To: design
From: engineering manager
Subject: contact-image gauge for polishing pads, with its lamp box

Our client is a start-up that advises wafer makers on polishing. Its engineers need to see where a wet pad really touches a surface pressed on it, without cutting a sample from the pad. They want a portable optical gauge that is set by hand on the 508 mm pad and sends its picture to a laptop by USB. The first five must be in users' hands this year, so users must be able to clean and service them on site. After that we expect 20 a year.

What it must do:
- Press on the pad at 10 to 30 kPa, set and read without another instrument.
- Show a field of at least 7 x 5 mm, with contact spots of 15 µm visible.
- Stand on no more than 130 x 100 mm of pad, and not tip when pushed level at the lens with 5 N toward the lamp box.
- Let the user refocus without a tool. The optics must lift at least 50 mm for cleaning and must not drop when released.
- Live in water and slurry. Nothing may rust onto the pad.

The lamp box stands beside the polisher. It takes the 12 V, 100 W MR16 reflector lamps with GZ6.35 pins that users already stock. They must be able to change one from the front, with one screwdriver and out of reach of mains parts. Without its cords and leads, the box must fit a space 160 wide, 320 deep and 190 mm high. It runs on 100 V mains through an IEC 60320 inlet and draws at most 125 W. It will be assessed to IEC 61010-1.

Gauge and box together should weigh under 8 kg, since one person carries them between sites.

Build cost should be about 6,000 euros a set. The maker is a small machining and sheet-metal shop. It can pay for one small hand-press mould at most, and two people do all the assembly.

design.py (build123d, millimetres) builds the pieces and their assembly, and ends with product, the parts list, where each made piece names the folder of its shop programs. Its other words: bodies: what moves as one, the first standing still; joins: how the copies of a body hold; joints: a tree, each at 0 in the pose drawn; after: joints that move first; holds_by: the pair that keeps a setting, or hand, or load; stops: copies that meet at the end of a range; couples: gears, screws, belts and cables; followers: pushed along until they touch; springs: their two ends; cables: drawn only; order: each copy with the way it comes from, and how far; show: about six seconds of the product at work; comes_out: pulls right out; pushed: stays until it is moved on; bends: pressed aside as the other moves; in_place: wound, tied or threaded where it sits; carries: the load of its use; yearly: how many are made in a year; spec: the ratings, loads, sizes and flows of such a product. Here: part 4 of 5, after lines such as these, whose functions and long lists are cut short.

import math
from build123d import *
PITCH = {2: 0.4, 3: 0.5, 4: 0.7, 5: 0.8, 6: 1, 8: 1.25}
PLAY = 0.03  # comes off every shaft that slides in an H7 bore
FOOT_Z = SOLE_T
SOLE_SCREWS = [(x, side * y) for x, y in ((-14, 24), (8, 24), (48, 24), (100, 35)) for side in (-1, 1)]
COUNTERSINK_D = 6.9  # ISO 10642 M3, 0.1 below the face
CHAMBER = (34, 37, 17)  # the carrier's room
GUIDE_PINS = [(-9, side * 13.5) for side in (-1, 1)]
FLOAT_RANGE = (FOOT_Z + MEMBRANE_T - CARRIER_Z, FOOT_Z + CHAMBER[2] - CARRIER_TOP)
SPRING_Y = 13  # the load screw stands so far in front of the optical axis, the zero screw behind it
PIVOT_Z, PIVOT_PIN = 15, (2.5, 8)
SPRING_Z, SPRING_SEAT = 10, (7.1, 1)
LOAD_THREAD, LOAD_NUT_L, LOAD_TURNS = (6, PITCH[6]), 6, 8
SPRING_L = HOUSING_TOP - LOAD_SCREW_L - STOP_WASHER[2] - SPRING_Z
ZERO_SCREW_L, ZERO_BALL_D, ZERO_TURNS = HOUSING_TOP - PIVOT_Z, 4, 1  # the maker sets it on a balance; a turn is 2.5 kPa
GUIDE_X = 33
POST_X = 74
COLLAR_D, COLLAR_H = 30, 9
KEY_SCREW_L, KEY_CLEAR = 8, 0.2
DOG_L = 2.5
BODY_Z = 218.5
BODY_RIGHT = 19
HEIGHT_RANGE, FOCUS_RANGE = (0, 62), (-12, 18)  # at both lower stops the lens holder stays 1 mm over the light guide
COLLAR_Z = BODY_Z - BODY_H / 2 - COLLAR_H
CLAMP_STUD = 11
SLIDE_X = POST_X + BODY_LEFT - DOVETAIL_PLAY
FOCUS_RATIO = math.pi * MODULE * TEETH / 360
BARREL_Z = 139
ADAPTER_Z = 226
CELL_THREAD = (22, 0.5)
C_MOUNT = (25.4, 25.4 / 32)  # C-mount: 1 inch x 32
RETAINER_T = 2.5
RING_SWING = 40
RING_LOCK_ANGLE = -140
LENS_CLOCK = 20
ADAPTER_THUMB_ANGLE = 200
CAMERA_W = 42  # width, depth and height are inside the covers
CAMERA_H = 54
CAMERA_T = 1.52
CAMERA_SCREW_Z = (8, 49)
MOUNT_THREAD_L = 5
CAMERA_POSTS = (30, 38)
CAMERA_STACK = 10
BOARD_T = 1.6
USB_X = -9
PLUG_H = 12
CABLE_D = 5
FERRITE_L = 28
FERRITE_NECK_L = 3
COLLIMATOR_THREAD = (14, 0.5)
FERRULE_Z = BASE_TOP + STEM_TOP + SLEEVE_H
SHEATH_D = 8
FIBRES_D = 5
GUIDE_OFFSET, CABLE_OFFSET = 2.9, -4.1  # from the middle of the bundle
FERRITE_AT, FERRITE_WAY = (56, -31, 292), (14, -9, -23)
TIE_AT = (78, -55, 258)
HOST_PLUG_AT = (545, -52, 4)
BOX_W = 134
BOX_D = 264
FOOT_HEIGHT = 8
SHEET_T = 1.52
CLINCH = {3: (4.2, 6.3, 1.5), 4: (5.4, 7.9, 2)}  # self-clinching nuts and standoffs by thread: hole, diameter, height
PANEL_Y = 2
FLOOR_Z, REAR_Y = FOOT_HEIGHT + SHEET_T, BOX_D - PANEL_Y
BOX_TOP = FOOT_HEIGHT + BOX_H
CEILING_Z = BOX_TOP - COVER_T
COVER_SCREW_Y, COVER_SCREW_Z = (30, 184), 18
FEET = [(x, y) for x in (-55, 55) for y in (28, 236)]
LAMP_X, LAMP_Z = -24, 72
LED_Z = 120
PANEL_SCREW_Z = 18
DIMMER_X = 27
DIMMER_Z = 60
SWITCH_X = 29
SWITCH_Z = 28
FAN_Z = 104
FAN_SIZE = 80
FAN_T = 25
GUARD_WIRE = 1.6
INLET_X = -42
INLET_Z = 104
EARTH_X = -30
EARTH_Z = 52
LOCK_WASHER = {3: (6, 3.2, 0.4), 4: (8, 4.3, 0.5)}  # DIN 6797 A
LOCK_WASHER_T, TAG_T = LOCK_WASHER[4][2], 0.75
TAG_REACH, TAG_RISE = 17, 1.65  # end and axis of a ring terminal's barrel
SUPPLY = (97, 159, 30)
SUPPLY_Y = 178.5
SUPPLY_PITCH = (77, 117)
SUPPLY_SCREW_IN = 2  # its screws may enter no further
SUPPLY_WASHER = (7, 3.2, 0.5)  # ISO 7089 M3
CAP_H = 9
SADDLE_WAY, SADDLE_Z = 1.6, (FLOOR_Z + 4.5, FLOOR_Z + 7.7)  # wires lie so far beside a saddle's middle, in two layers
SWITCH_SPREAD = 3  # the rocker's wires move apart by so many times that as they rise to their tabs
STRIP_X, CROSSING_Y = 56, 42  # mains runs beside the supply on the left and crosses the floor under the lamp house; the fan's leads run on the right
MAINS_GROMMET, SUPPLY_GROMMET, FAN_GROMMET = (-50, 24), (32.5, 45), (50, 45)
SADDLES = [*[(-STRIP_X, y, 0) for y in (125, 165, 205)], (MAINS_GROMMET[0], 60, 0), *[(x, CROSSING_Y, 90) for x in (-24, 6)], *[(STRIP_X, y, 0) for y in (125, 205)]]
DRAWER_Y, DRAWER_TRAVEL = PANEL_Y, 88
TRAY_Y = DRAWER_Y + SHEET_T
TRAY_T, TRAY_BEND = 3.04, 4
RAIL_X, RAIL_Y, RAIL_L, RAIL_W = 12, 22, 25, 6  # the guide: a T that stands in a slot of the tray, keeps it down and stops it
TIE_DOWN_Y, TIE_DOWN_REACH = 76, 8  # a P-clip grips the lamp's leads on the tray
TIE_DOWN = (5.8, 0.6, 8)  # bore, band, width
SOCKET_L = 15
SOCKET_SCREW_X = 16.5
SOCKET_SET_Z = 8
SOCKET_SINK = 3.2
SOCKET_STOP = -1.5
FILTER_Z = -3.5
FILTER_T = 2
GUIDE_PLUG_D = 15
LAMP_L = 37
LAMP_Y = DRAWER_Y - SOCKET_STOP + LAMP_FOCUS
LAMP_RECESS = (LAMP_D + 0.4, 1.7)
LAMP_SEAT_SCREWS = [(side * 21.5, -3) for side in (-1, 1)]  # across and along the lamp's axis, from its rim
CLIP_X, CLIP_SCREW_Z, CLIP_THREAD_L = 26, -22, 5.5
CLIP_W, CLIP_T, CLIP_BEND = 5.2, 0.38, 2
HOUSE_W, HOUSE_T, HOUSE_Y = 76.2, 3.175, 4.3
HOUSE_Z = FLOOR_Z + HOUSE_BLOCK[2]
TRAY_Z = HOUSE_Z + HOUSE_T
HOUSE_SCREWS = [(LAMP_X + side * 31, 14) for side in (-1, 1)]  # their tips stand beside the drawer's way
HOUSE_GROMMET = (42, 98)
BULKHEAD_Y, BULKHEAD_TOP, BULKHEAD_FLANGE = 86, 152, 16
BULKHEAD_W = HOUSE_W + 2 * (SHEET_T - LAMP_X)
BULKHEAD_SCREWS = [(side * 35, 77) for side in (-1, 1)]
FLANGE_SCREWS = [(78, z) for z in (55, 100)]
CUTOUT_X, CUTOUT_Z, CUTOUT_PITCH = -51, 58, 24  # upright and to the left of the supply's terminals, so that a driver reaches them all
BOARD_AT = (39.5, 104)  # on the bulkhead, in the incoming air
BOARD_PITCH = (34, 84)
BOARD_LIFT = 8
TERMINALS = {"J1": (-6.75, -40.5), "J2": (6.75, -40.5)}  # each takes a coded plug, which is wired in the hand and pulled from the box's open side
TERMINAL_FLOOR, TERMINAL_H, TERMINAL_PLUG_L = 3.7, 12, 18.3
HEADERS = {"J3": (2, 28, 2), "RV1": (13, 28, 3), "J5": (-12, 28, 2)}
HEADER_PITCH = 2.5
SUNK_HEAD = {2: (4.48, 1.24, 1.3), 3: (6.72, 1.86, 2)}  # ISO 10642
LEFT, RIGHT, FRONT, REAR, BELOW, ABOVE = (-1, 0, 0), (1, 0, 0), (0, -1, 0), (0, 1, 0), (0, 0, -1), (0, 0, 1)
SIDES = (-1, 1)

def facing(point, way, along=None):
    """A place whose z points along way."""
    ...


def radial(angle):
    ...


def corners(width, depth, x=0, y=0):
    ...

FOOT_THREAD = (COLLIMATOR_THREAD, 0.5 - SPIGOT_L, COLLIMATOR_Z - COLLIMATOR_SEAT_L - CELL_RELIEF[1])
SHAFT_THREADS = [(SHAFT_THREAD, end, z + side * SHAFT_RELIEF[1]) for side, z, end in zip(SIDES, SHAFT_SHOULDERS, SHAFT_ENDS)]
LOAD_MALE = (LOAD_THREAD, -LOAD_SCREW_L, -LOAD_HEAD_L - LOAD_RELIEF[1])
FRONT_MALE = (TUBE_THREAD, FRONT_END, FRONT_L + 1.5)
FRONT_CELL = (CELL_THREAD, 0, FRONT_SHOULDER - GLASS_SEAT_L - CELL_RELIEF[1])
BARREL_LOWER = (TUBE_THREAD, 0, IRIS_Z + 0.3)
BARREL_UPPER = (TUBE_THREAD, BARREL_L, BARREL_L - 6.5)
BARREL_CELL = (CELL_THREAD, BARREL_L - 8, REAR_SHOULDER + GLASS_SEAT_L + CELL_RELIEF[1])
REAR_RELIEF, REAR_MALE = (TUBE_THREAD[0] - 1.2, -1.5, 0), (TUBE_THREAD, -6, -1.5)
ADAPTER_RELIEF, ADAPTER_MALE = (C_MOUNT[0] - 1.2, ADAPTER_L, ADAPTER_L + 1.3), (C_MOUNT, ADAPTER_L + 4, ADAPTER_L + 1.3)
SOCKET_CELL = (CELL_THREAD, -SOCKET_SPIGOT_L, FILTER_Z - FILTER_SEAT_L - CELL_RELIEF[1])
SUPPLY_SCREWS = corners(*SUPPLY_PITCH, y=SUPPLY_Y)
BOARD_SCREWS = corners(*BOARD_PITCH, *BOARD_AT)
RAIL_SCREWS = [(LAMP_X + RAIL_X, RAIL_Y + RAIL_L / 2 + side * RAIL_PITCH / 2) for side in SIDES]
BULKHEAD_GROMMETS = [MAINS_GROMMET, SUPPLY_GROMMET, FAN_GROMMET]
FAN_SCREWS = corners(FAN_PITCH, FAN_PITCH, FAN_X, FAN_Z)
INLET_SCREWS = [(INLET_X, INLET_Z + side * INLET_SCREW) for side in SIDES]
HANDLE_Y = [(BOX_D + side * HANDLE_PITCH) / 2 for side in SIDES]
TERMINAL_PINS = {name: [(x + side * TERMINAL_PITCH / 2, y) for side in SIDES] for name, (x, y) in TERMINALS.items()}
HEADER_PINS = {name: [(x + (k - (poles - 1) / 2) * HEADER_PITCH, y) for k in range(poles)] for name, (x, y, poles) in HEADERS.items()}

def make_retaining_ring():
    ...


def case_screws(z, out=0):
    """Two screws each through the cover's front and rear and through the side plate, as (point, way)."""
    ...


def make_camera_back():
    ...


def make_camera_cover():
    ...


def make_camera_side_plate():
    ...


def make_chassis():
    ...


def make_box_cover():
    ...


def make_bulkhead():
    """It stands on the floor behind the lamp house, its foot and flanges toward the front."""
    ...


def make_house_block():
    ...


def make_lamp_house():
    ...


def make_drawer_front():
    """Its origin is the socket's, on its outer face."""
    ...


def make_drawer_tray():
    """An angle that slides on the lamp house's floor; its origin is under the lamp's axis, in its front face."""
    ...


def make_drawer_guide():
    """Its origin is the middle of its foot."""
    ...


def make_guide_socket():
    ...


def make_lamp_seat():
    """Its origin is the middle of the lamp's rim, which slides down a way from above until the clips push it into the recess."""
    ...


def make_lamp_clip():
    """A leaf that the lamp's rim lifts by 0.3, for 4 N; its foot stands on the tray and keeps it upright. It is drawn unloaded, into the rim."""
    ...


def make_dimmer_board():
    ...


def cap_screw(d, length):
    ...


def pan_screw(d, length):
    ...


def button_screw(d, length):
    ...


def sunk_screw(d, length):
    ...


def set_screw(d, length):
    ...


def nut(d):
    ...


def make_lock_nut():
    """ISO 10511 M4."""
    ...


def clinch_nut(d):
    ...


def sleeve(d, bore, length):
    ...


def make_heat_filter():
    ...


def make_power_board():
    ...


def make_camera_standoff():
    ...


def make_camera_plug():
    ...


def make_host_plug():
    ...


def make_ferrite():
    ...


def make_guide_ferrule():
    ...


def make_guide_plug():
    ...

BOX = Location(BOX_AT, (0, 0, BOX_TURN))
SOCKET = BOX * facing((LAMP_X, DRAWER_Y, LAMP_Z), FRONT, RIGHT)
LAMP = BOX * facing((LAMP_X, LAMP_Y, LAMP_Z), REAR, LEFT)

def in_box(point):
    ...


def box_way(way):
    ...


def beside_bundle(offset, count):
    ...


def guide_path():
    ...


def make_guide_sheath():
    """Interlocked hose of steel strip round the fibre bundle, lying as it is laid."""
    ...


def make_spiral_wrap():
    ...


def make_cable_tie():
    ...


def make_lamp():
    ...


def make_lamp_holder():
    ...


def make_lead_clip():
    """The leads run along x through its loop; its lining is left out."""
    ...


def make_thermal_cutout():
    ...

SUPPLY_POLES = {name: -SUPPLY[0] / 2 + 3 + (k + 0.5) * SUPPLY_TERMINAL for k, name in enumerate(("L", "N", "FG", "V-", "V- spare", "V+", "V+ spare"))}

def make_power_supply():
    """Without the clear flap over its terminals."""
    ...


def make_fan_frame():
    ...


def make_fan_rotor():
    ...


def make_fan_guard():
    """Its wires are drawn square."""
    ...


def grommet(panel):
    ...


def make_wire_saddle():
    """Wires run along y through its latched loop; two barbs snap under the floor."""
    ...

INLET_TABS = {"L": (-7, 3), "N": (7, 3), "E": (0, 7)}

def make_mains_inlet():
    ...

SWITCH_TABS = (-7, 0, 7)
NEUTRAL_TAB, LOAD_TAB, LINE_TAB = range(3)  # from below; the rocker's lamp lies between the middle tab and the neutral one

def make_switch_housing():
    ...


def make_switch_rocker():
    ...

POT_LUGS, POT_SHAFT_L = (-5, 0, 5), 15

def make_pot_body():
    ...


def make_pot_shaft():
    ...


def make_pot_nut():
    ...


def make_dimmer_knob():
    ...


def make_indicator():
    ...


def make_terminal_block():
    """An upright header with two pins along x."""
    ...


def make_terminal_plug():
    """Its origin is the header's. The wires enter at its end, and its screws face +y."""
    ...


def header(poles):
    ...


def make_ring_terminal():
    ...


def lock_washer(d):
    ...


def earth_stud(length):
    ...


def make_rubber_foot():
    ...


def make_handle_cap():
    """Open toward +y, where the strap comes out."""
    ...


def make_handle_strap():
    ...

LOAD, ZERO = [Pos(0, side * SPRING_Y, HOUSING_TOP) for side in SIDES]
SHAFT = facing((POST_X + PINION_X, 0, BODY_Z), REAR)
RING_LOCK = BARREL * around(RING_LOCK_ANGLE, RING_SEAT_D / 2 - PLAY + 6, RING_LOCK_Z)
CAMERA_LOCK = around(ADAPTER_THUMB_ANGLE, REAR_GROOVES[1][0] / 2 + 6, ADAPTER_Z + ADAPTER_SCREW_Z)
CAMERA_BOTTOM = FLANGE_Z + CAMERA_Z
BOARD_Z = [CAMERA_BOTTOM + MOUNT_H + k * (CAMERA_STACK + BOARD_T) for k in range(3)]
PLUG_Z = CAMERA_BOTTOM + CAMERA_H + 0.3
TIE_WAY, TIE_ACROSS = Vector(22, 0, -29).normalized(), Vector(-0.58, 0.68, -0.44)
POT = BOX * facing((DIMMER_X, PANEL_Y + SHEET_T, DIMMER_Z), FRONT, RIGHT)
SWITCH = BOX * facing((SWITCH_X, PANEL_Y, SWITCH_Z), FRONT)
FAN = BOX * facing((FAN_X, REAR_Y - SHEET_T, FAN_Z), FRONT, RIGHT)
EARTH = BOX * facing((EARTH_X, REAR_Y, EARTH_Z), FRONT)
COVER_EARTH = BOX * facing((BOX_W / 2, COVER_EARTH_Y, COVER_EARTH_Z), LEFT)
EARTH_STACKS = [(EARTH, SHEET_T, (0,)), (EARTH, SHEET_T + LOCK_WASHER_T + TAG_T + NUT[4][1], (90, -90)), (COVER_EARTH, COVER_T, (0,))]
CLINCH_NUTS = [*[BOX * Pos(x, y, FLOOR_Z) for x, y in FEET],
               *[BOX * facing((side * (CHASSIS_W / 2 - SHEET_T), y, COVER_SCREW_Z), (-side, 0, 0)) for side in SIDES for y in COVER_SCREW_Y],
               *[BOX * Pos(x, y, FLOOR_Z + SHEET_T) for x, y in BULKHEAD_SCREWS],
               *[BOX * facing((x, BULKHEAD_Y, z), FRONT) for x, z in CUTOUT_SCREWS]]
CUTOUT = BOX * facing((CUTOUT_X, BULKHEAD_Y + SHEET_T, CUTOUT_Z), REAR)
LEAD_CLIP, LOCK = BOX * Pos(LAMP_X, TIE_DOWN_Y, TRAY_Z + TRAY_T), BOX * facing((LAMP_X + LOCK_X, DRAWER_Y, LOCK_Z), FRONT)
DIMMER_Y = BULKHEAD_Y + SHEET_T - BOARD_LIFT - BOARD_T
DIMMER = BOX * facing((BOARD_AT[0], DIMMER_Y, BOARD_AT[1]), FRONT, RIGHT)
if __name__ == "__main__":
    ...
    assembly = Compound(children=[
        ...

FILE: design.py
        Pos(0, 0, BOARD_Z[2]) * make_power_board(),  # Power board-1
        *[Pos(x, y, z + BOARD_T) * make_camera_standoff() for z in BOARD_Z[:2] for x, y in corners(*CAMERA_POSTS)],  # Camera standoff
        *[Pos(x, y, BOARD_Z[2] + BOARD_T) * pan_screw(2, 5) for x, y in corners(*CAMERA_POSTS)],  # Stack screw
        Pos(0, 0, CAMERA_BOTTOM + CAMERA_H) * make_camera_back(),  # Camera back-1
        Pos(0, 0, CAMERA_BOTTOM) * make_camera_cover(),  # Camera cover-1
        facing((CAMERA_W / 2, 0, CAMERA_BOTTOM), RIGHT, REAR) * make_camera_side_plate(),  # Camera side plate-1
        *[facing(point, way) * pan_screw(2, 5) for z in CAMERA_SCREW_Z for point, way in case_screws(CAMERA_BOTTOM + z, CAMERA_T)],  # Case screw
        Pos(USB_X, 0, PLUG_Z) * make_camera_plug(),  # Camera plug-1
        Location(Plane(FERRITE_AT, z_dir=FERRITE_WAY)) * make_ferrite(),  # Ferrite-1
        facing(HOST_PLUG_AT, RIGHT) * make_host_plug(),  # Host plug-1
        Pos(GUIDE_X, 0, FERRULE_Z) * make_guide_ferrule(),  # Guide ferrule-1
        Pos(0, 0, 0) * make_guide_sheath(),  # Guide sheath-1
        SOCKET * Pos(0, 0, SOCKET_STOP) * make_guide_plug(),  # Guide plug-1
        Pos(0, 0, 0) * make_spiral_wrap(),  # Spiral wrap-1
        facing(TIE_AT, TIE_WAY, TIE_ACROSS) * make_cable_tie(),  # Cable tie-1
        BOX * make_chassis(),  # Chassis-1
        *[BOX * Pos(x, y, FOOT_HEIGHT) * make_rubber_foot() for x, y in FEET],  # Rubber foot
        *[BOX * facing((x, y, FOOT_HEIGHT - 2.2), BELOW) * pan_screw(3, 6) for x, y in FEET],  # Foot screw
        *[place * clinch_nut(3) for place in CLINCH_NUTS],  # Clinch nut
        *[BOX * Pos(x, y, FLOOR_Z) * Rot(0, 0, turn) * make_wire_saddle() for x, y, turn in SADDLES],  # Wire saddle
        BOX * make_house_block(),  # House block-1
        BOX * facing((LAMP_X, PANEL_Y, PANEL_SCREW_Z), FRONT) * pan_screw(3, 5),  # Panel screw-1
        BOX * make_lamp_house(),  # Lamp house-1
        BOX * make_bulkhead(),  # Bulkhead-1
        *[BOX * facing((-BULKHEAD_W / 2, y, z), LEFT) * button_screw(3, 5) for y, z in FLANGE_SCREWS],  # Flange screw
        *[BOX * facing((x, y, FOOT_HEIGHT), BELOW) * lock_washer(3) for x, y in HOUSE_SCREWS + BULKHEAD_SCREWS],  # Bonding washer
        *[BOX * facing((x, y, FOOT_HEIGHT - LOCK_WASHER[3][2]), BELOW) * cap_screw(3, 35) for x, y in HOUSE_SCREWS],  # House screw
        *[BOX * facing((x, y, FOOT_HEIGHT - LOCK_WASHER[3][2]), BELOW) * pan_screw(3, 6) for x, y in BULKHEAD_SCREWS],  # Floor screw
        *[BOX * facing((x, BULKHEAD_Y, z), FRONT) * grommet(SHEET_T) for x, z in BULKHEAD_GROMMETS],  # Bulkhead grommet
        BOX * facing((LAMP_X + HOUSE_W / 2, *HOUSE_GROMMET), RIGHT) * grommet(HOUSE_T),  # House grommet-1
        SOCKET * make_drawer_front(),  # Drawer front-1
        BOX * Pos(LAMP_X, TRAY_Y, TRAY_Z) * make_drawer_tray(),  # Drawer tray-1
        BOX * Pos(LAMP_X + RAIL_X, RAIL_Y + RAIL_L / 2, TRAY_Z) * make_drawer_guide(),  # Drawer guide-1
        *[BOX * facing((x, y, HOUSE_Z + (COUNTERSINK_D - SUNK_HEAD[3][0]) / 2), BELOW) * sunk_screw(3, 8) for x, y in RAIL_SCREWS],  # Guide screw
        LOCK * pan_screw(4, 8),  # Drawer screw-1
        LEAD_CLIP * make_lead_clip(),  # Lead clip-1
        LEAD_CLIP * Pos(0, -TIE_DOWN_REACH, 2 * TIE_DOWN[1]) * pan_screw(3, 4),  # Lead clip screw-1
        SOCKET * make_guide_socket(),  # Guide socket-1
        *[SOCKET * Pos(side * SOCKET_SCREW_X, 0, SOCKET_L - SOCKET_SINK) * cap_screw(3, 20) for side in SIDES],  # Socket screw
        SOCKET * facing((0, (GUIDE_PLUG_D - PLAY) / 2 + 16, SOCKET_SET_Z), REAR) * set_screw(4, 16),  # Plug screw-1
        SOCKET * Pos(0, 0, FILTER_Z) * make_heat_filter(),  # Heat filter-1
        SOCKET * facing((0, 0, FILTER_Z - FILTER_T), BELOW) * make_retaining_ring(),  # Retaining ring-3
        LAMP * make_lamp_seat(),  # Lamp seat-1
        *[BOX * facing((LAMP_X + x, LAMP_Y + y, TRAY_Z + (COUNTERSINK_D - SUNK_HEAD[3][0]) / 2), BELOW) * sunk_screw(3, 8) for x, y in LAMP_SEAT_SCREWS],  # Seat screw
        *[LAMP * Pos(side * CLIP_X, 0, LAMP_RECESS[1]) * make_lamp_clip() for side in SIDES],  # Lamp clip
        *[LAMP * Pos(side * CLIP_X, CLIP_SCREW_Z, LAMP_RECESS[1] + CLIP_T) * pan_screw(3, 5) for side in SIDES],  # Clip screw
        LAMP * make_lamp(),  # Lamp-1
        LAMP * Pos(0, 0, LAMP_L) * make_lamp_holder(),  # Lamp holder-1
        CUTOUT * make_thermal_cutout(),  # Thermal cut-out-1
        *[CUTOUT * Pos(side * CUTOUT_PITCH / 2, 0, 0.7) * pan_screw(3, 5) for side in SIDES],  # Cut-out screw
        BOX * Pos(0, SUPPLY_Y, FLOOR_Z) * make_power_supply(),  # Power supply-1
        *[BOX * facing((x, y, FOOT_HEIGHT), BELOW) * sleeve(*SUPPLY_WASHER) for x, y in SUPPLY_SCREWS],  # Supply washer
        *[BOX * facing((x, y, FOOT_HEIGHT - SUPPLY_WASHER[2]), BELOW) * pan_screw(3, 4) for x, y in SUPPLY_SCREWS],  # Supply screw
        *[BOX * facing((x, BULKHEAD_Y + SHEET_T, z), FRONT) * sleeve(CLINCH[3][0], 3, BOARD_LIFT) for x, z in BOARD_SCREWS],  # Board standoff
        DIMMER * Pos(0, 0, -BOARD_T) * make_dimmer_board(),  # Dimmer board-1
        *[DIMMER * Pos(x, y) * make_terminal_block() for x, y in TERMINALS.values()],  # Terminal block
        *[DIMMER * Pos(x, y) * make_terminal_plug() for x, y in TERMINALS.values()],  # Terminal plug
        *[DIMMER * Pos(x, y) * header(2) for x, y, poles in HEADERS.values() if poles == 2],  # Two-pole connector
        DIMMER * Pos(*HEADERS["RV1"][:2]) * header(3),  # Three-pole connector-1
        *[DIMMER * Pos(x, y) * pan_screw(3, 5) for x, y in corners(*BOARD_PITCH)],  # Board screw
        POT * Rot(0, 0, 180) * make_pot_body(),  # Potentiometer-1
        POT * make_pot_shaft(),  # Potentiometer shaft-1
        POT * Pos(0, 0, SHEET_T) * make_pot_nut(),  # Potentiometer nut-1
        POT * Pos(0, 0, SHEET_T + 1) * make_dimmer_knob(),  # Dimmer knob-1
        POT * facing((0, -7.5, SHEET_T + 7), FRONT) * set_screw(3, 6),  # Dimmer knob screw-1
        SWITCH * make_switch_housing(),  # Mains switch-1
        SWITCH * Location((0, 0, 1), (0, -10, 0)) * make_switch_rocker(),  # Switch rocker-1
        BOX * facing((LAMP_X, PANEL_Y, LED_Z), FRONT, RIGHT) * make_indicator(),  # Indicator-1
        FAN * make_fan_frame(),  # Fan frame-1
        FAN * make_fan_rotor(),  # Fan rotor-1
        FAN * Pos(0, 0, FAN_T) * make_fan_guard(),  # Fan guard-1
        *[BOX * facing((x, REAR_Y, z), REAR) * pan_screw(4, 35) for x, z in FAN_SCREWS],  # Fan screw
        *[BOX * facing((x, REAR_Y - SHEET_T - FAN_T - GUARD_WIRE, z), FRONT) * make_lock_nut() for x, z in FAN_SCREWS],  # Fan nut
        BOX * facing((INLET_X, REAR_Y, INLET_Z), REAR) * make_mains_inlet(),  # Mains inlet-1
        *[BOX * facing((x, REAR_Y + 3, z), REAR) * sunk_screw(3, 8) for x, z in INLET_SCREWS],  # Inlet screw
        *[BOX * facing((x, REAR_Y - SHEET_T, z), FRONT) * nut(3) for x, z in INLET_SCREWS],  # Inlet nut
        EARTH * earth_stud(12),  # Earth stud-1
        COVER_EARTH * earth_stud(8),  # Cover stud-1
        *[stud * Pos(0, 0, z) * lock_washer(4) for stud, z, angles in EARTH_STACKS],  # Lock washer
        *[stud * Pos(0, 0, z + LOCK_WASHER_T + k * TAG_T) * Rot(0, 0, angle) * make_ring_terminal() for stud, z, angles in EARTH_STACKS for k, angle in enumerate(angles)],  # Earth terminal
        *[stud * Pos(0, 0, z + LOCK_WASHER_T + len(angles) * TAG_T) * nut(4) for stud, z, angles in EARTH_STACKS],  # Earth nut
        BOX * make_box_cover(),  # Box cover-1
        *[BOX * facing((side * BOX_W / 2, y, COVER_SCREW_Z), (side, 0, 0)) * button_screw(3, 5) for side in SIDES for y in COVER_SCREW_Y],  # Cover screw
        BOX * Pos(0, BOX_D / 2, BOX_TOP + 3) * make_handle_strap(),  # Handle strap-1
        *[BOX * Pos(0, y, BOX_TOP) * Rot(0, 0, 180 * k) * make_handle_cap() for k, y in enumerate(HANDLE_Y)],  # Handle cap
        *[BOX * Pos(0, y, BOX_TOP + CAP_H) * button_screw(4, 16) for y in HANDLE_Y],  # Handle screw
        *[BOX * facing((0, y, CEILING_Z - SHEET_T), BELOW) * clinch_nut(4) for y in HANDLE_Y],  # Handle nut
    ])


# ---- Product ----

ALUMINIUM, BLACK, HARD_BLACK = "aluminium 6061-T6", "black anodised", "black hard anodised"


def made(folder, material, finish, **more):
    return {"folder": folder, "material": material, "finish": finish, **more}


def bought(name, material, finish, grams, **more):
    return {"bought": name, "material": material, "finish": finish, "grams": grams, **more}


def thread(male, size, z0, z1, x=0, y=0):
    return {"male": male, "d": size[0], "pitch": size[1], "from": [x, y, z0], "to": [x, y, z1]}


def patched(size, length, grams):
    """A set screw whose nylon patch keeps its setting."""
    return bought(f"set screw ISO 4026 M{size} x {length}, stainless, with locking patch", "stainless steel 304", "stainless steel", grams, threads=[thread(True, (size, PITCH[size]), 0, -length)])


def every(name, count, first=1):
    return [f"{name}-{k}" for k in range(first, first + count)]


def put(copies, way, travel, **more):
    return {"put": [copies] if isinstance(copies, str) else copies, "from": list(way), "travel": travel, **more}


def group(name, first, *steps):
    return {"group": name, "steps": [{"put": [first] if isinstance(first, str) else first}, *steps]}


def lead(d, finish, *route, drawer=0):
    """A wire in the lamp box along straight runs, bent at three diameters; so many of its last corners ride on the drawer."""
    points = [in_box(p) for p in route]
    ways = [(b - a).normalized() for a, b in zip(points, points[1:])]
    through = [(points[0], ways[0])]
    for corner, before, after in zip(points[1:], ways, ways[1:]):
        reach = 3.2 * d * math.tan(math.radians(before.get_angle(after)) / 2)
        through += [(corner - before * reach, before), (corner + after * reach, after)]
    through.append((points[-1], ways[-1]))
    fixed = len(through) - 2 * drawer - bool(drawer)
    return {"d": d, "finish": finish, "through": [["frame" if k < fixed else "drawer", list(p), list(way)] for k, (p, way) in enumerate(through)]}


def board_pin(pins, height):
    return [(BOARD_AT[0] + x, DIMMER_Y - height, BOARD_AT[1] + y) for x, y in pins]


def to_terminal(pole, y, shift=0):
    """The last corner and the end of a wire that enters a pole of the supply from the front."""
    x, end, z = POLE[pole]
    return (x + shift, y, z), (x + shift, end, z)

def to_switch(tab, across, rise, layer):
    """From behind the mains grommet through the saddles under the lamp house to a tab of the rocker."""
    x, y, z, low, (tab_x, tab_y, tab_z) = MAINS_GROMMET[0] + across, CROSSING_Y + across, MAINS_GROMMET[1] + rise, SADDLE_Z[layer], SWITCHED[tab]
    return (x, BULKHEAD_Y + 11, z), (x, BULKHEAD_Y - 6, z), (x, 66, low), (x, y, low), (12, y, low), (tab_x, y + SWITCH_SPREAD * across, tab_z), (tab_x, tab_y, tab_z)


MAINS_D, LAMP_WIRE_D, SIGNAL_D = 2.2, 2.8, 1.4
POLE = {name: (x, SUPPLY_Y - SUPPLY[1] / 2 + 7.5, FLOOR_Z + SUPPLY[2] - 11.2) for name, x in SUPPLY_POLES.items()}
TAB = {name: (INLET_X + y, REAR_Y - 31, INLET_Z + x) for name, (x, y) in INLET_TABS.items()}
SWITCHED = [(SWITCH_X, PANEL_Y + 19, SWITCH_Z + z) for z in SWITCH_TABS]
SUPPLY_IN, LAMP_OUT = [board_pin(TERMINAL_PINS[name], TERMINAL_FLOOR + TERMINAL_PLUG_L - 6) for name in ("J1", "J2")]
EARTH_IN, EARTH_SUPPLY, EARTH_OUT, EARTH_COVER = [tuple((BOX.inverse() * stud * Pos(0, 0, z + LOCK_WASHER_T + k * TAG_T) * Rot(0, 0, angle) * Pos(TAG_REACH - 1, 0, TAG_RISE)).position)
                                                  for stud, z, angles in EARTH_STACKS for k, angle in enumerate(angles)]
LAMP_LEAD_Z, LAMP_LOOP = TRAY_Z + TRAY_T + TIE_DOWN[0] / 2 + TIE_DOWN[1], 22
CUTOUT_END = BULKHEAD_Y + SHEET_T + 19
INNER, OUTER, (LOW, HIGH) = SADDLE_WAY - STRIP_X, -SADDLE_WAY - STRIP_X, SADDLE_Z
FERRITE_ENDS = [Vector(FERRITE_AT) + Vector(FERRITE_WAY).normalized() * side * (FERRITE_L / 2 + FERRITE_NECK_L) for side in SIDES]
GUIDE = guide_path()
LIGHT_GUIDE = "glass fibre light guide, 5 mm bundle, 1 m, steel sheath, ferrules 15 and 7"
CAMERA_SET = "board camera, 1/1.8 inch CCD 1600 x 1200, USB 5 V 2.5 W"
POT_NAME, SWITCH_NAME = "rotary potentiometer 16 mm, 10k linear, D shaft 15, M7", "lit rocker switch 21 x 15, green, 1-pole, 6 A, 230 V"
FAN_NAME, IRIS_NAME, HANDLE_NAME = "axial fan 80 x 80 x 25, 12 V 2.2 W, 64 m3/h", "iris diaphragm 20 x 6, aperture 1 to 11", "strap handle, 172 between screws"
HEAD = ["Slide-1", "Rack-1", *every("Rack screw", 2), "Stop screw-1", "Lens holder-1", *every("Holder screw", 2), *every("Holder dowel", 2), *every("Lens screw", 3),
        "Front tube-1", "Front achromat-1", *every("Retaining ring", 2), "Lens barrel-1", "Rear achromat-1", "Iris housing-1", "Rear tube-1",
        "Ferrite-1"]
CAMERA = ["Mount adapter-1", "Adapter screw-1", "Camera mount-1", "Sensor seal-1", "Sensor board-1", "Control board-1", "Power board-1", *every("Camera standoff", 8), *every("Stack screw", 4),
          "Camera back-1", "Camera cover-1", "Camera side plate-1", *every("Case screw", 12), "Camera plug-1"]
DRAWER = ["Drawer tray-1", "Drawer front-1", "Guide socket-1", *every("Socket screw", 2), "Heat filter-1", "Retaining ring-3", "Plug screw-1", "Guide plug-1", "Lamp seat-1", *every("Seat screw", 2),
          *every("Lamp clip", 2), *every("Clip screw", 2), "Lamp-1", "Lamp holder-1", "Lead clip-1", "Lead clip screw-1"]
PLUGGED = "pluggable terminal block 5.08 mm, 2 poles, coded, 2.5 mm2, 320 V, 16 A"
BOX_LEFT, BOX_RIGHT, BOX_FRONT, BOX_REAR = map(box_way, (LEFT, RIGHT, FRONT, REAR))

product = {
    "name": "Contact-image gauge for polishing pads, with its lamp box",
    "yearly": 20,
    "pieces": {
        "Base": made("base", "stainless steel 304", "black paint"),
        "Sole": made("sole", "phenolic laminate", "black plastic"),
        "Membrane": made("membrane", "silicone", "black rubber"),
        "Prism housing": made("prism_housing", "stainless steel 304", "black paint"),
        "Prism carrier": made("prism_carrier", ALUMINIUM, BLACK),
        "Prism shoe": made("prism_shoe", "stainless steel 304", "stainless steel"),
        "Load beam": made("load_beam", ALUMINIUM, HARD_BLACK),
        "Load screw": made("load_screw", "stainless steel 303", "blackened stainless steel", threads=[thread(True, *LOAD_MALE)]),
        "Guide pin": made("guide_pin", "stainless steel 303", "stainless steel"),
        "Load spring": made("load_spring", "stainless steel 304", "stainless steel"),
        "Light trap": made("light_trap", "felt", "black felt"),
        "Mirror seat": made("mirror_seat", ALUMINIUM, BLACK),
        "Guide holder": made("guide_holder", ALUMINIUM, BLACK, threads=[thread(False, *FOOT_THREAD)]),
        "Collimator ring": made("collimator_ring", "brass C360", "brass", threads=[thread(True, COLLIMATOR_THREAD, 0, RETAINER_T)]),
        "Guide sleeve": made("guide_sleeve", ALUMINIUM, BLACK),
        "Post": made("post", "stainless steel 303", "polished stainless steel"),
        "Base collar": made("base_collar", ALUMINIUM, BLACK),
        "Safety collar": made("safety_collar", ALUMINIUM, BLACK),
        "Focus body": made("focus_body", ALUMINIUM, "white paint"),
        "Clamp pad": made("clamp_pad", "brass C360", "brass"),
        "Gib": made("gib", "brass C360", "brass"),
        "Pinion": made("pinion", "stainless steel 420", "stainless steel", threads=[thread(True, *t) for t in SHAFT_THREADS]),
        "Focus knob": made("focus_knob", ALUMINIUM, BLACK),
        "Knob cap": made("knob_cap", "acetal (POM)", "black plastic"),
        "Slide": made("slide", ALUMINIUM, HARD_BLACK),
        "Rack": made("rack", "brass C360", "brass"),
        "Lens holder": made("lens_holder", ALUMINIUM, BLACK),
        "Front tube": made("front_tube", ALUMINIUM, BLACK, threads=[thread(True, *FRONT_MALE), thread(False, *FRONT_CELL)]),
        "Retaining ring": made("retaining_ring", "brass C360", "brass", threads=[thread(True, CELL_THREAD, 0, RETAINER_T)]),
        "Lens barrel": made("lens_barrel", ALUMINIUM, BLACK, threads=[thread(False, *t) for t in (BARREL_LOWER, BARREL_UPPER, BARREL_CELL)]),
        "Lens ring": made("lens_ring", ALUMINIUM, HARD_BLACK),
        "Rear tube": made("rear_tube", ALUMINIUM, BLACK, threads=[thread(True, *REAR_MALE)]),
        "Mount adapter": made("mount_adapter", ALUMINIUM, HARD_BLACK, threads=[thread(True, *ADAPTER_MALE)]),
        "Camera mount": made("camera_mount", ALUMINIUM, BLACK, threads=[thread(False, C_MOUNT, 0, MOUNT_THREAD_L)]),
        "Sensor seal": made("sensor_seal", "foam", "black foam"),  # closed-cell silicone foam
        "Camera back": made("camera_back", ALUMINIUM, "#6f7078 paint"),
        "Camera cover": made("camera_cover", "aluminium 5052-H32", "#1b2746 paint"),
        "Camera side plate": made("camera_side_plate", "aluminium 5052-H32", "#1b2746 paint"),
        "Chassis": made("chassis", "steel DC01", "#dcdde6 paint"),
        "Box cover": made("box_cover", "steel DC01", "#cfcdc8 paint"),
        "Bulkhead": made("bulkhead", "steel DC01", "zinc steel"),
        "Lamp house": made("lamp_house", "aluminium 6063-T6", "aluminium"),
        "House block": made("house_block", ALUMINIUM, "aluminium"),
        "Drawer front": made("drawer_front", "steel DC01", "#d4d5de paint"),
        "Drawer tray": made("drawer_tray", "aluminium 5052-H32", "aluminium"),
        "Drawer guide": made("drawer_guide", "brass C360", "brass"),
        "Guide socket": made("guide_socket", ALUMINIUM, "anodised aluminium", threads=[thread(False, *SOCKET_CELL)]),
        "Lamp seat": made("lamp_seat", ALUMINIUM, "anodised aluminium"),
        "Lamp clip": made("lamp_clip", "stainless spring steel 301", "stainless steel", flexible=True),
        "Dimmer board": made("dimmer_board", "FR4", "green plastic"),
        "Dove prism": bought("Dove prism 35 x 10 x 9, N-BK7, top face polished, edges bevelled", "glass", "clear glass", 6.9),
        "View glass": bought("optical window 17 x 1, N-BK7, coated 400-700 nm", "glass", "clear glass", 0.6),
        "Fold mirror": bought("right-angle mirror 10 x 10 x 10, aluminised", "glass", "chrome", 1.3),
        "Collimator": bought("achromatic doublet 12.5 mm, f 50 mm, coated 400-700 nm", "glass", "clear glass", 1),
        "Front achromat": bought("achromatic doublet 20 mm, f 100 mm, coated 400-700 nm", "glass", "clear glass", 3.5),
        "Rear achromat": bought("achromatic doublet 20 mm, f 90 mm, coated 400-700 nm", "glass", "clear glass", 3.5),
        "Heat filter": bought("hot mirror 20 x 2, borosilicate, passes 400-700 nm and reflects infrared", "glass", "clear glass", 1.6),
        "Iris housing": bought(IRIS_NAME, "aluminium", BLACK, 1.5),
        "Iris blade ring": bought(IRIS_NAME, "brass", "blackened steel", 4),
        "Guide bush": bought("sintered bronze bush 4 x 8 x 8", "sintered bronze", "bronze", 2),
        "Pinion bush": bought("flanged sintered bush 5 x 9 x 8, flange 13 x 2", "sintered bronze", "bronze", 3.2),
        "Friction washer": {"bought": "NYLON M5"},
        "Shim ring": bought("shim ring 6 x 12 x 0.5, stainless, DIN 988", "stainless steel 304", "stainless steel", 0.33),
        "Disc spring": bought("disc spring 10 x 5.2 x 0.4, stainless 1.4310, 193 N", "stainless spring steel 301", "stainless steel", 0.18, flexible=True),  # drawn unloaded, into shim and knob
        "Clamp knob": bought("three-lobed clamping knob 38, M6 stainless stud", "pa6", "black plastic", 19, threads=[thread(True, (6, 1), 0, -CLAMP_STUD)]),
        "Thumb screw": bought("knurled thumb screw M3 x 6, head 6.5", "stainless steel 303", "stainless steel", 1.1, threads=[thread(True, (3, 0.5), 0, -6)]),
        "Key screw": bought("set screw with dog point ISO 4028 M5 x 8, stainless, with locking patch", "stainless steel 304", "stainless steel", 0.9, threads=[thread(True, (5, PITCH[5]), 0, DOG_L - KEY_SCREW_L)]),
        "Zero screw": bought("ball-ended set screw M6 x 30, stainless, with sealing and locking patch", "stainless steel 304", "blackened stainless steel", 5.6,
                             threads=[thread(True, LOAD_THREAD, 0, ZERO_BALL_D / 2 - ZERO_SCREW_L)]),
        "Load seal": {"bought": "ORING 5x1", "material": "rubber EPDM"},
        "Breather": bought("self-adhesive vent patch 8 mm, breathing film on a polyester backing, IP67", "PET", "black plastic", 0.02),
        "Gib screw": patched(3, 6, 0.3),
        "Knob screw": patched(3, 8, 0.4),
        "Adapter screw": patched(3, 4, 0.2),
        "Lock washer": bought("toothed lock washer DIN 6797 A 4.3", "spring steel", "zinc steel", 0.13),
        "Bonding washer": bought("toothed lock washer DIN 6797 A 3.2", "spring steel", "zinc steel", 0.06),
        "Bulkhead grommet": bought("silicone grommet for a 12 mm hole, 12 x 8, 1.5 mm panel, 200 C", "silicone", "black rubber", 0.9, flexible=True),
        "House grommet": bought("silicone grommet for a 12 mm hole, 12 x 8, 3 mm panel, 200 C", "silicone", "black rubber", 1, flexible=True),
        "Wire saddle": bought("snap-in locking wire saddle, 7 x 7 inside, for a 4.8 mm hole, nylon V-0", "pa66", "white plastic", 0.4),
        "Fan guard": bought("wire finger guard for an 80 mm fan", "steel", "nickel", 14),
        "Sensor board": bought(CAMERA_SET + ": sensor board", "FR4", "green plastic", 10),
        "Control board": bought(CAMERA_SET + ": control board", "FR4", "green plastic", 9),
        "Power board": bought(CAMERA_SET + ": power board with USB-B socket", "FR4", "green plastic", 11),
        "Camera standoff": bought("male-female hexagon standoff M2 x 10 + 5, brass", "brass", "brass", 1.2, threads=[thread(True, (2, 0.4), 0, -5), thread(False, (2, 0.4), CAMERA_STACK, CAMERA_STACK - 5)]),
        "Camera plug": bought("USB plug, USB-B, moulded on a 5 mm cable", "pvc", "#e4e0ee plastic", 5),
        "Host plug": bought("USB plug, USB-A, moulded on a 5 mm cable", "pvc", "#e4e0ee plastic", 7),
        "Ferrite": bought("ferrite sleeve 14.5 x 28, moulded on the cable", "pvc", "#e4e0ee plastic", 12),
        "Guide ferrule": bought(LIGHT_GUIDE, "aluminium", BLACK, 10),
        "Guide sheath": bought(LIGHT_GUIDE, "stainless steel 304", "stainless steel", 70, flexible=True),
        "Guide plug": bought(LIGHT_GUIDE + ": its lamp end", "aluminium", BLACK, 45),
        "Spiral wrap": bought("spiral cable wrap 16 mm, polyethylene band", "HDPE", "black plastic", 16, flexible=True),
        "Cable tie": bought("cable tie 2.5 x 100, nylon, 80 N", "pa66", "white plastic", 0.2, flexible=True),
        "Lamp": bought("halogen reflector lamp MR16, 12 V 100 W, GZ6.35", "glass", "chrome", 25),
        "Lamp holder": bought("ceramic lamp holder GZ6.35, 10 A, with glass-braided leads at its side", "ceramic", "white plastic", 6),
        "Thermal cut-out": bought("bimetal thermal cut-out, 100 C, opens when hot, 10 A 250 V", "phenolic", "black plastic", 6),
        "Power supply": bought("enclosed power supply 100-240 V to 12 V 150 W, 12.5 A, 159 x 97 x 30", "aluminium", "aluminium", 480, threads=[thread(False, (3, 0.5), 0, SUPPLY_SCREW_IN, x, y) for x, y in corners(*SUPPLY_PITCH)]),
        "Terminal block": bought(PLUGGED + ": upright pcb header", "pa66", "#2f7d4a plastic", 1.1),
        "Terminal plug": bought(PLUGGED + ": screw plug", "pa66", "#2f7d4a plastic", 3.4),
        "Lead clip": bought("P-clip 6 mm, band 8 wide, silicone-lined stainless, M3, 200 C", "stainless steel 304", "stainless steel", 1.2),
        "Two-pole connector": bought("keyed header with its plug, XH 2.5 mm, 2 poles, 3 A", "pa66", "white plastic", 0.6),
        "Three-pole connector": bought("keyed header with its plug, XH 2.5 mm, 3 poles, 3 A", "pa66", "white plastic", 0.8),
        "Potentiometer": bought(POT_NAME, "zinc steel", "zinc steel", 6.5, threads=[thread(True, (7, 0.75), 1, 5)]),
        "Potentiometer shaft": bought(POT_NAME, "aluminium", "aluminium", 1.3),
        "Potentiometer nut": bought("panel nut M7 x 0.75", "brass", "nickel", 0.8, threads=[thread(False, (7, 0.75), 0, 2)]),
        "Dimmer knob": bought("control knob with set screw, 17 x 16, 6 mm shaft, aluminium", "aluminium", "anodised aluminium", 7.9, threads=[{"male": False, "d": 3, "pitch": 0.5, "from": [0, -3, 6], "to": [0, -8.5, 6]}]),
        "Mains switch": bought(SWITCH_NAME, "pa66", "black plastic", 3.2),
        "Switch rocker": bought(SWITCH_NAME, "pc", "#3f8f55 plastic", 1.1),
        "Indicator": bought("snap-in panel indicator, amber LED with its resistor, 12 V 10 mA, for a 6 mm hole", "pc", "#d9a521 plastic", 0.5),
        "Fan frame": bought(FAN_NAME, "pbt", "black plastic", 43.5),
        "Fan rotor": bought(FAN_NAME, "pbt", "dark grey plastic", 30),
        "Mains inlet": bought("IEC appliance inlet C14, 10 A, with 3.15 A fuse, screwed, 4.8 mm tabs", "pa6", "black plastic", 18),
        "Earth terminal": bought("crimp ring terminal M4, 0.5-1.5 mm2", "copper", "tin", 0.6),
        "Rubber foot": bought("rubber foot 15 x 8, screw hole M3, 5 kg", "rubber", "black rubber", 1.6),
        "Handle strap": bought(HANDLE_NAME, "pvc on spring steel", "black plastic", 25),
        "Handle cap": bought(HANDLE_NAME, "zinc", "chrome", 24),
        "Earth stud": {"bought": "STUD M4x12"},
        "Cover stud": {"bought": "STUD M4x8"},
        "Clinch nut": {"bought": "CLINCH M3"},
        "Handle nut": {"bought": "CLINCH M4"},
        "Board standoff": {"bought": "STANDOFF M3x8"},
        "Dimmer knob screw": {"bought": "ISO4026 M3x6", "finish": "blackened steel"},
        **{name: {"bought": size, "finish": "stainless steel"} for name, size in {
            "Rack screw": "ISO4762 M2x6", "Stop screw": "ISO4762 M3x6", "Holder screw": "ISO4762 M4x10", "Collar screw": "ISO4026 M3x6", "Lens screw": "ISO4026 M3x5",
            "Case screw": "ISO7045 M2x5", "Stack screw": "ISO7045 M2x5", "Knob washer": "ISO7089 M4", "Knob nut": "ISO10511 M4",
            "Housing screw": "ISO4762 M4x30", "Mirror screw": "ISO4762 M3x12", "Post screw": "ISO4762 M8x16", "Spigot screw": "ISO4026 M4x8",
            "Sole screw": "ISO10642 M3x8", "Stem screw": "ISO4026 M3x3", "Plug screw": "ISO4026 M4x16", "Iris screw": "ISO4762 M2x10", "Socket screw": "ISO4762 M3x20",
            "Shoe screw": "ISO10642 M2x5", "Washer screw": "ISO4762 M3x5", "Stop washer": "ISO7089 M3", "Pivot pin": "ISO2338 2.5x8",
            "Housing dowel": "ISO2338 4x12", "Post dowel": "ISO2338 3x6", "Holder dowel": "ISO2338 3x6", "Cover screw": "ISO7380 M3x5", "Handle screw": "ISO7380 M4x16"}.items()},
        **{name: {"bought": size} for name, size in {
            "Foot screw": "ISO7045 M3x6", "Floor screw": "ISO7045 M3x6", "Panel screw": "ISO7045 M3x5", "Cut-out screw": "ISO7045 M3x5", "Board screw": "ISO7045 M3x5",
            "Clip screw": "ISO7045 M3x5", "Seat screw": "ISO10642 M3x8", "House screw": "ISO4762 M3x35", "Flange screw": "ISO7380 M3x5", "Drawer screw": "ISO7045 M4x8",
            "Guide screw": "ISO10642 M3x8", "Lead clip screw": "ISO7045 M3x4",
            "Supply screw": "ISO7045 M3x4", "Supply washer": "ISO7089 M3", "Fan screw": "ISO7045 M4x35", "Inlet screw": "ISO10642 M3x8",
            "Fan nut": "ISO10511 M4", "Earth nut": "ISO4032 M4", "Inlet nut": "ISO4032 M3"}.items()},
    },
    "bodies": {
        "frame": ["Base-1"],
        "prism": ["Prism carrier-1", "Dove prism-1", "Light trap-1", "Prism shoe-1", *every("Shoe screw", 4), *every("Guide pin", 2), *every("Pivot pin", 2)],
        "load beam": ["Load beam-1"],
        "collar": ["Safety collar-1"],
        "collar screw": ["Collar screw-1"],
        "block": ["Focus body-1", "Key screw-1", "Clamp pad-1", "Gib-1", *every("Gib screw", 3), *every("Pinion bush", 2), "Friction washer-1", "Shim ring-1"],
        "clamp": ["Clamp knob-1"],
        "knobs": ["Pinion-1", *every("Focus knob", 2), *every("Knob screw", 2), *every("Knob washer", 2), *every("Knob nut", 2), *every("Knob cap", 2), *every("Disc spring", 4)],
        "head": HEAD,
        "camera": CAMERA,
        "camera lock": ["Thumb screw-2"],
        "load screw": ["Load screw-1", "Load seal-1", "Stop washer-1", "Washer screw-1"],
        "zero screw": ["Zero screw-1"],
        "ring": ["Lens ring-1", "Iris screw-1"],
        "blades": ["Iris blade ring-1"],
        "ring lock": ["Thumb screw-1"],
        "drawer": DRAWER,
        "drawer screw": ["Drawer screw-1"],
        "dimmer": ["Potentiometer shaft-1", "Dimmer knob-1", "Dimmer knob screw-1"],
        "rocker": ["Switch rocker-1"],
        "fan": ["Fan rotor-1"],
    },
    # Sole, shoe, washer, post, housing, holder, rack, stop and iris screws take medium threadlocker, the lens's threads a spot of lacquer, and the face between housing and base liquid gasket.
    # The load screw, the beam's pivot and the seats of post and guide holder take PTFE grease; these are not listed
    "joins": [
        ["Dove prism-1", "Prism carrier-1", "glue"], ["Fold mirror-1", "Mirror seat-1", "glue"], ["Light trap-1", "Prism carrier-1", "glue"], ["Base collar-1", "Post-1", "glue"],
        ["View glass-1", "Prism housing-1", "glue"], ["Breather-1", "Prism housing-1", "glue"], *[[f"Knob cap-{k}", f"Focus knob-{k}", "press"] for k in (1, 2)],
        *[[copy, host, "press"] for copies, host in (
            (every("Guide pin", 2) + every("Pivot pin", 2), "Prism carrier-1"), (every("Guide bush", 2), "Prism housing-1"), (every("Housing dowel", 2), "Base-1"), (["Post dowel-1"], "Post-1"),
            (every("Pinion bush", 2), "Focus body-1"), (every("Holder dowel", 2), "Slide-1")) for copy in copies],
        *[[copy, host, "press"] for copies, host in (  # self-clinching: the sheet flows into an undercut, which is not drawn
            (["Earth stud-1", *every("Clinch nut", 8), *every("Handle nut", 2)], "Chassis-1"), (["Cover stud-1"], "Box cover-1"),
            (every("Board standoff", 4) + every("Clinch nut", 4, 9), "Bulkhead-1")) for copy in copies],
        ["Lamp holder-1", "Lamp-1", "press"], ["Camera plug-1", "Power board-1", "press"], *[[f"Terminal plug-{k}", f"Terminal block-{k}", "press"] for k in (1, 2)],  # plugged in and held by spring contacts
        *[[copy, "Dimmer board-1", "solder"] for copy in (*every("Terminal block", 2), *every("Two-pole connector", 2), "Three-pole connector-1")],
        *[[copy, "Chassis-1", "snap"] for copy in ("Mains switch-1", "Indicator-1", *every("Wire saddle", len(SADDLES)))],
        ["Spiral wrap-1", "Guide sheath-1", "tie"], ["Cable tie-1", "Guide sheath-1", "tie"],  # both go round the USB cable too
    ],
    "joints": [
        {"name": "prism float", "type": "slide", "on": "frame", "moves": "prism", "at": [GUIDE_PINS[0][0], 0, FOOT_Z + CHAMBER[2]], "axis": ABOVE, "range": FLOAT_RANGE},
        {"name": "load beam", "type": "hinge", "on": "prism", "moves": "load beam", "at": [0, 0, PIVOT_Z], "axis": RIGHT, "range": [-9, 7]},  # as float and zero screw tip it
        {"name": "load 1", "type": "screw", "on": "frame", "moves": "load screw", "at": LOAD.position, "axis": ABOVE, "pitch": LOAD_THREAD[1], "range": [0, 360 * LOAD_TURNS]},  # from 30 to 10 kPa
        # The zero screw, the collar screw and both thumb screws have their working turns only, and can be turned right out
        {"name": "load 2", "type": "screw", "on": "frame", "moves": "zero screw", "at": ZERO.position, "axis": ABOVE, "pitch": LOAD_THREAD[1], "range": [-360 * ZERO_TURNS, 360 * ZERO_TURNS]},
        {"name": "collar", "type": "slide", "on": "frame", "moves": "collar", "at": [POST_X, 0, COLLAR_Z], "axis": ABOVE, "range": HEIGHT_RANGE,
         "after": {"collar screw": 180, "clamp": 180, "height": HEIGHT_RANGE[1]}, "holds_by": ["Collar screw-1", "Post-1"]},
        {"name": "collar screw", "type": "screw", "on": "collar", "moves": "collar screw", "at": [POST_X, COLLAR_D / 2, COLLAR_Z + COLLAR_H / 2], "axis": REAR, "pitch": PITCH[3], "range": [0, 360]},
        {"name": "height", "type": "slide", "on": "frame", "moves": "block", "at": [POST_X, 0, BODY_Z], "axis": ABOVE, "range": HEIGHT_RANGE,
         "after": {"clamp": 180}, "holds_by": ["Clamp pad-1", "Post-1"]},
        {"name": "clamp", "type": "screw", "on": "block", "moves": "clamp", "at": [POST_X + BODY_RIGHT, 0, BODY_Z], "axis": RIGHT, "pitch": PITCH[6], "range": [0, 360 * 8], "comes_out": True},
        {"name": "focus knobs", "type": "hinge", "on": "block", "moves": "knobs", "at": SHAFT.position, "axis": REAR, "range": [z / FOCUS_RATIO for z in FOCUS_RANGE], "holds_by": ["Disc spring-1", "Shim ring-1"]},
        {"name": "focus", "type": "slide", "on": "block", "moves": "head", "at": [SLIDE_X, 0, BODY_Z], "axis": ABOVE, "range": FOCUS_RANGE},
        {"name": "lens ring", "type": "hinge", "on": "head", "moves": "ring", "at": [0, 0, BARREL_Z], "axis": ABOVE, "range": [-RING_SWING, RING_SWING], "after": {"ring lock": 180}, "holds_by": ["Thumb screw-1", "Lens barrel-1"]},
        {"name": "iris", "type": "hinge", "on": "head", "moves": "blades", "at": [0, 0, BARREL_Z], "axis": ABOVE, "range": [-RING_SWING, RING_SWING]},
        {"name": "ring lock", "type": "screw", "on": "ring", "moves": "ring lock", "at": RING_LOCK.position, "axis": radial(LENS_CLOCK + RING_LOCK_ANGLE), "pitch": PITCH[3], "range": [0, 360]},
        # The camera is turned to square its field with the prism; only its cable ends the turn
        {"name": "camera turn", "type": "hinge", "on": "head", "moves": "camera", "at": [0, 0, ADAPTER_Z], "axis": ABOVE, "after": {"camera lock": 180}, "holds_by": ["Thumb screw-2", "Rear tube-1"]},
        {"name": "camera lock", "type": "screw", "on": "camera", "moves": "camera lock", "at": CAMERA_LOCK.position, "axis": radial(ADAPTER_THUMB_ANGLE), "pitch": PITCH[3], "range": [0, 360]},
        {"name": "drawer screw", "type": "screw", "on": "frame", "moves": "drawer screw", "at": LOCK.position, "axis": BOX_FRONT, "pitch": PITCH[4], "range": [0, 360 * 12], "comes_out": True},
        {"name": "drawer", "type": "slide", "on": "frame", "moves": "drawer", "at": in_box((LAMP_X + RAIL_X, RAIL_Y + RAIL_L / 2, TRAY_Z)), "axis": BOX_FRONT, "range": [0, DRAWER_TRAVEL], "after": {"drawer screw": 360 * 12}},
        {"name": "dimmer", "type": "hinge", "on": "frame", "moves": "dimmer", "at": POT.position, "axis": BOX_REAR, "range": [-150, 150], "holds_by": ["Potentiometer shaft-1", "Potentiometer-1"]},
        {"name": "mains", "type": "hinge", "on": "frame", "moves": "rocker", "at": (SWITCH * Pos(0, 0, 1)).position, "axis": BOX_LEFT, "range": [0, 20], "holds_by": ["Switch rocker-1", "Mains switch-1"]},
        {"name": "fan", "type": "hinge", "on": "frame", "moves": "fan", "at": FAN.position, "axis": BOX_FRONT},  # its own motor runs whenever the box is on
    ],
    "couples": [{"follows": "focus", "drive": "focus knobs", "ratio": FOCUS_RATIO, "between": ["Rack-1", "Pinion-1"]}],
    "followers": [{"joint": "iris", "between": ["Iris blade ring-1", "Iris screw-1"], "pushed": True}, {"joint": "load beam", "between": ["Load beam-1", "Zero screw-1"], "toward": 1}],
    "stops": [
        {"joint": "prism float", "at": FLOAT_RANGE[0], "between": ["Prism carrier-1", "Membrane-1"]},
        {"joint": "prism float", "at": FLOAT_RANGE[1], "between": ["Prism carrier-1", "Prism housing-1"]},
        {"joint": "load 1", "at": 0, "between": ["Load screw-1", "Prism housing-1"]},
        {"joint": "load 1", "at": 360 * LOAD_TURNS, "between": ["Stop washer-1", "Prism housing-1"]},
        {"joint": "collar", "at": HEIGHT_RANGE[0], "between": ["Collar screw-1", "Post-1"]},
        {"joint": "collar", "at": HEIGHT_RANGE[1], "between": ["Safety collar-1", "Focus body-1"]},
        {"joint": "height", "at": HEIGHT_RANGE[0], "between": ["Focus body-1", "Safety collar-1"]},
        {"joint": "height", "at": HEIGHT_RANGE[1], "between": ["Key screw-1", "Post-1"]},
        *[{"joint": "focus", "at": z, "between": ["Stop screw-1", "Focus body-1"]} for z in FOCUS_RANGE],
        *[{"joint": "lens ring", "at": side * RING_SWING, "between": ["Iris screw-1", "Lens barrel-1"]} for side in SIDES],
        {"joint": "drawer", "at": 0, "between": ["Drawer front-1", "House block-1"]},
        {"joint": "drawer", "at": DRAWER_TRAVEL, "between": ["Drawer tray-1", "Drawer guide-1"]},
    ],
    "springs": [{"copy": "Load spring-1", "from": ["load beam", [0, -SPRING_Y, SPRING_Z]], "to": ["load screw", [0, -SPRING_Y, SPRING_Z + SPRING_L]]}],
    "bends": [["Membrane-1", "Prism carrier-1"], ["Membrane-1", "Prism shoe-1"], ["Guide sheath-1", "Guide plug-1"]],
    "carries": [{"on": ["Lens holder-1"], "newtons": 5, "way": way} for way in (BELOW, RIGHT)],  # the pull of the cable, down and toward the lamp box; lens and camera count by their own weight
    # Mains, 100 to 240 V, 1.3 A: inlet with a slow 3.15 A fuse, rocker, thermal cut-out, supply; earth goes from the inlet to its stud, and on to supply and cover.
    # Bulkhead and lamp house are earthed by two screws each, on toothed washers and spots free of paint; the drawer's front is clamped, bare, on the house's block.
    # Mains wires lie in saddles on the left and on the floor, have a grommet to themselves, and keep 15 mm from all 12 V wires. Wires end in insulated push-on sleeves or ferrules, which are not drawn
    # 12 V, 12.5 A from the supply to the dimmer board's J1: lamp 8.3 A, and 11.5 A at most when it is cold, through a choke on J2; behind a 0.5 A fuse, fan 0.18 A on J3, potentiometer on RV1, indicator on J5.
    # 5 V, 0.5 A from the computer, with the sensor's data, through the USB cable to the camera's power board. No axis has a motor, so there is no stop button.
    # The supply's leads and the lamp holder's end in plugs. All are wired before the cover goes on, and come off again with nothing but the cover removed.
    # As the head rises, the cable lifts the light guide's loop with it, and the drawer pushes its far end along; the guide is drawn fixed
    "cables": [
        {"d": CABLE_D, "finish": "#e4e0ee plastic", "through": [
            ["camera", [USB_X, 0, PLUG_Z + PLUG_H - 1], ABOVE], ["head", [7, -5, 324], [1, -0.4, 0]], ["head", [32, -18, 318.5], [1, -0.5, -0.55]], *[["head", list(p), FERRITE_WAY] for p in FERRITE_ENDS],
            ["frame", list(Vector(TIE_AT) + TIE_ACROSS * (SHEATH_D + CABLE_D + 0.5) / 2), list(TIE_WAY)], ["frame", [84, -52, 238], [0.6, -0.1, -1]],
            *[["frame", list(p), list(way)] for p, way in beside_bundle(CABLE_OFFSET, 12)], ["frame", list(HOST_PLUG_AT), RIGHT]]},
        {"d": FIBRES_D, "finish": "clear glass", "through": [["frame", list(GUIDE @ (k / 60)), list(GUIDE % (k / 60))] for k in range(61)]},  # the light guide's fibres
        lead(MAINS_D, "brown silicone", TAB["L"], (TAB["L"][0], 216, TAB["L"][2]), (INNER, 216, TAB["L"][2]), (INNER, 216, HIGH), (INNER, 114, HIGH), *to_switch(LINE_TAB, -SADDLE_WAY, -1, 0)),
        lead(MAINS_D, "brown silicone", (CUTOUT_X, CUTOUT_END, CUTOUT_Z - 6), (CUTOUT_X, 115, CUTOUT_Z - 6), (CUTOUT_X - 1, 115, 36), *to_switch(LOAD_TAB, 0, 1.8, 1)),
        lead(MAINS_D, "brown silicone", (CUTOUT_X, CUTOUT_END, CUTOUT_Z + 6), (CUTOUT_X, 121, CUTOUT_Z + 6), (-47, 121, 45), (-47, 99, 45), *to_terminal("L", 99)),
        lead(MAINS_D, "blue silicone", TAB["N"], (TAB["N"][0], 221, TAB["N"][2]), (INNER, 221, TAB["N"][2]), (INNER, 221, LOW), (INNER, 96, LOW), (-30, 96, LOW), *to_terminal("N", 96, 1.25)),
        lead(MAINS_D, "blue silicone", *to_terminal("N", BULKHEAD_Y + 11, -1.25)[::-1], *to_switch(NEUTRAL_TAB, SADDLE_WAY, -1, 0)),
        lead(MAINS_D, "#7fae2e plastic", TAB["E"], (TAB["E"][0], 222, INLET_Z), (EARTH_X, 222, 76), (*EARTH_IN[:2], 76), EARTH_IN),
        lead(MAINS_D, "#7fae2e plastic", EARTH_SUPPLY, (OUTER, *EARTH_SUPPLY[1:]), (OUTER, EARTH_SUPPLY[1], LOW), (OUTER, 92.5, LOW), (POLE["FG"][0], 92.5, LOW), *to_terminal("FG", 92.5)),
        lead(MAINS_D, "#7fae2e plastic", EARTH_OUT, (10, *EARTH_OUT[1:]), (10, 140, EARTH_Z), (52, 140, 70), (58, 170, 100), (*EARTH_COVER[:2], 100), EARTH_COVER),  # long enough to lay the cover beside the box
        *[lead(LAMP_WIRE_D, finish, (x, y, z), (x, 46, z), (lane, 46, SUPPLY_GROMMET[1]), (lane, 97.5, SUPPLY_GROMMET[1]), *to_terminal(pole, 97.5))
          for (x, y, z), side, pole, finish in zip(SUPPLY_IN, SIDES, ("V-", "V+ spare"), ("black silicone", "red silicone")) for lane in [SUPPLY_GROMMET[0] + 2 * side]],
        # The lamp's leads have 100 mm between grommet and clip, which are 79 mm apart when the drawer is out
        *[lead(LAMP_WIRE_D, "white silicone", (x, y, z), (x, HOUSE_GROMMET[0], z), (x, HOUSE_GROMMET[0], high), (LAMP_X + LAMP_LOOP, HOUSE_GROMMET[0], high), (LAMP_X + LAMP_LOOP, lane, high),
               (LAMP_X + LAMP_LOOP, lane, LAMP_LEAD_Z), (LAMP_X - LAMP_LOOP, lane, LAMP_LEAD_Z), (LAMP_X - LAMP_LOOP, lane, LAMP_Z), (LAMP_X - 7, lane, LAMP_Z), drawer=3)
          for (x, y, z), side in zip(LAMP_OUT, SIDES) for lane, high in [(TIE_DOWN_Y + 1.45 * side, HOUSE_GROMMET[1] + 1.5 * side)]],
        *[lead(SIGNAL_D, finish, (x, y, z), (x, 62, z), (lane + 2, 62, 116), (lane + 2, 62, 57), (FAN_GROMMET[0] + side * SADDLE_WAY, 72, FAN_GROMMET[1]), (FAN_GROMMET[0] + side * SADDLE_WAY, 96, FAN_GROMMET[1]), (lane, 110, LOW), (lane, 226, LOW),
               (lane, 226, 52), (lane - 10, 258, 52), (lane - 10, 258, FAN_Z - FAN_SIZE / 2 + 1))
          for (x, y, z), side, finish in zip(board_pin(HEADER_PINS["J3"], 9.8), SIDES, ("red plastic", "black plastic")) for lane in [STRIP_X + side * SADDLE_WAY]],
        *[lead(SIGNAL_D, "yellow plastic", (x, y, z), (x, 29 + 0.6 * lug, z), (DIMMER_X - lug, 29 + 0.6 * lug, DIMMER_Z + 11.5), (DIMMER_X - lug, 16, DIMMER_Z + 11.5))
          for (x, y, z), lug in zip(board_pin(HEADER_PINS["RV1"], 9.8), POT_LUGS)],
        *[lead(SIGNAL_D, finish, (x, y, z), (x, 40 - 1.5 * side, z), (LAMP_X + side * HEADER_PITCH / 2, 40 - 1.5 * side, LED_Z), (LAMP_X + side * HEADER_PITCH / 2, PANEL_Y + 14, LED_Z))
          for (x, y, z), side, finish in zip(board_pin(HEADER_PINS["J5"], 9.8), SIDES, ("red silicone", "black silicone"))],
    ],
    "order": [
        {"put": ["Base-1"]},
        group("mirror", "Mirror seat-1", put("Fold mirror-1", LEFT, 10)), put("@mirror", BELOW, 15), put(every("Mirror screw", 2), BELOW, 15),
        group("stem", "Guide holder-1", put("Collimator-1", BELOW, 20), put("Collimator ring-1", BELOW, 20), put("Guide sleeve-1", ABOVE, 20), put("Stem screw-1", FRONT, 10)),
        put("@stem", ABOVE, 15), put("Spigot screw-1", REAR, 40), put(every("Housing dowel", 2), LEFT, 10),
        group("load screw", "Load screw-1", put("Load seal-1", BELOW, 18)),
        group("housing", "Prism housing-1", put(every("Guide bush", 2), BELOW, 30), put("View glass-1", ABOVE, 5), put("Breather-1", REAR, 5),
              put("@load screw", ABOVE, 28), put("Stop washer-1", BELOW, 20), put("Washer screw-1", BELOW, 25), put("Zero screw-1", ABOVE, 32)),
        put("@housing", LEFT, 10), put(every("Housing screw", 2), LEFT, 55),
        group("carrier", "Prism carrier-1", put(every("Guide pin", 2), ABOVE, 20), put("Light trap-1", BELOW, 8), put("Dove prism-1", BELOW, 12),
              put("Load beam-1", ABOVE, 22), put("Pivot pin-1", LEFT, 10), put("Pivot pin-2", RIGHT, 10)),
        put("Load spring-1", BELOW, 20), put("@carrier", BELOW, 30),
        group("post", "Post-1", put("Post dowel-1", REAR, 8)), put("@post", ABOVE, 25), put("Post screw-1", BELOW, 32),
        put("Membrane-1", BELOW, 8), put("Prism shoe-1", BELOW, 8), put(every("Shoe screw", 4), BELOW, 8), put("Sole-1", BELOW, 8), put(every("Sole screw", len(SOLE_SCREWS)), BELOW, 12),
        put("Base collar-1", ABOVE, 260), put("Safety collar-1", ABOVE, 110), put("Collar screw-1", REAR, 12),
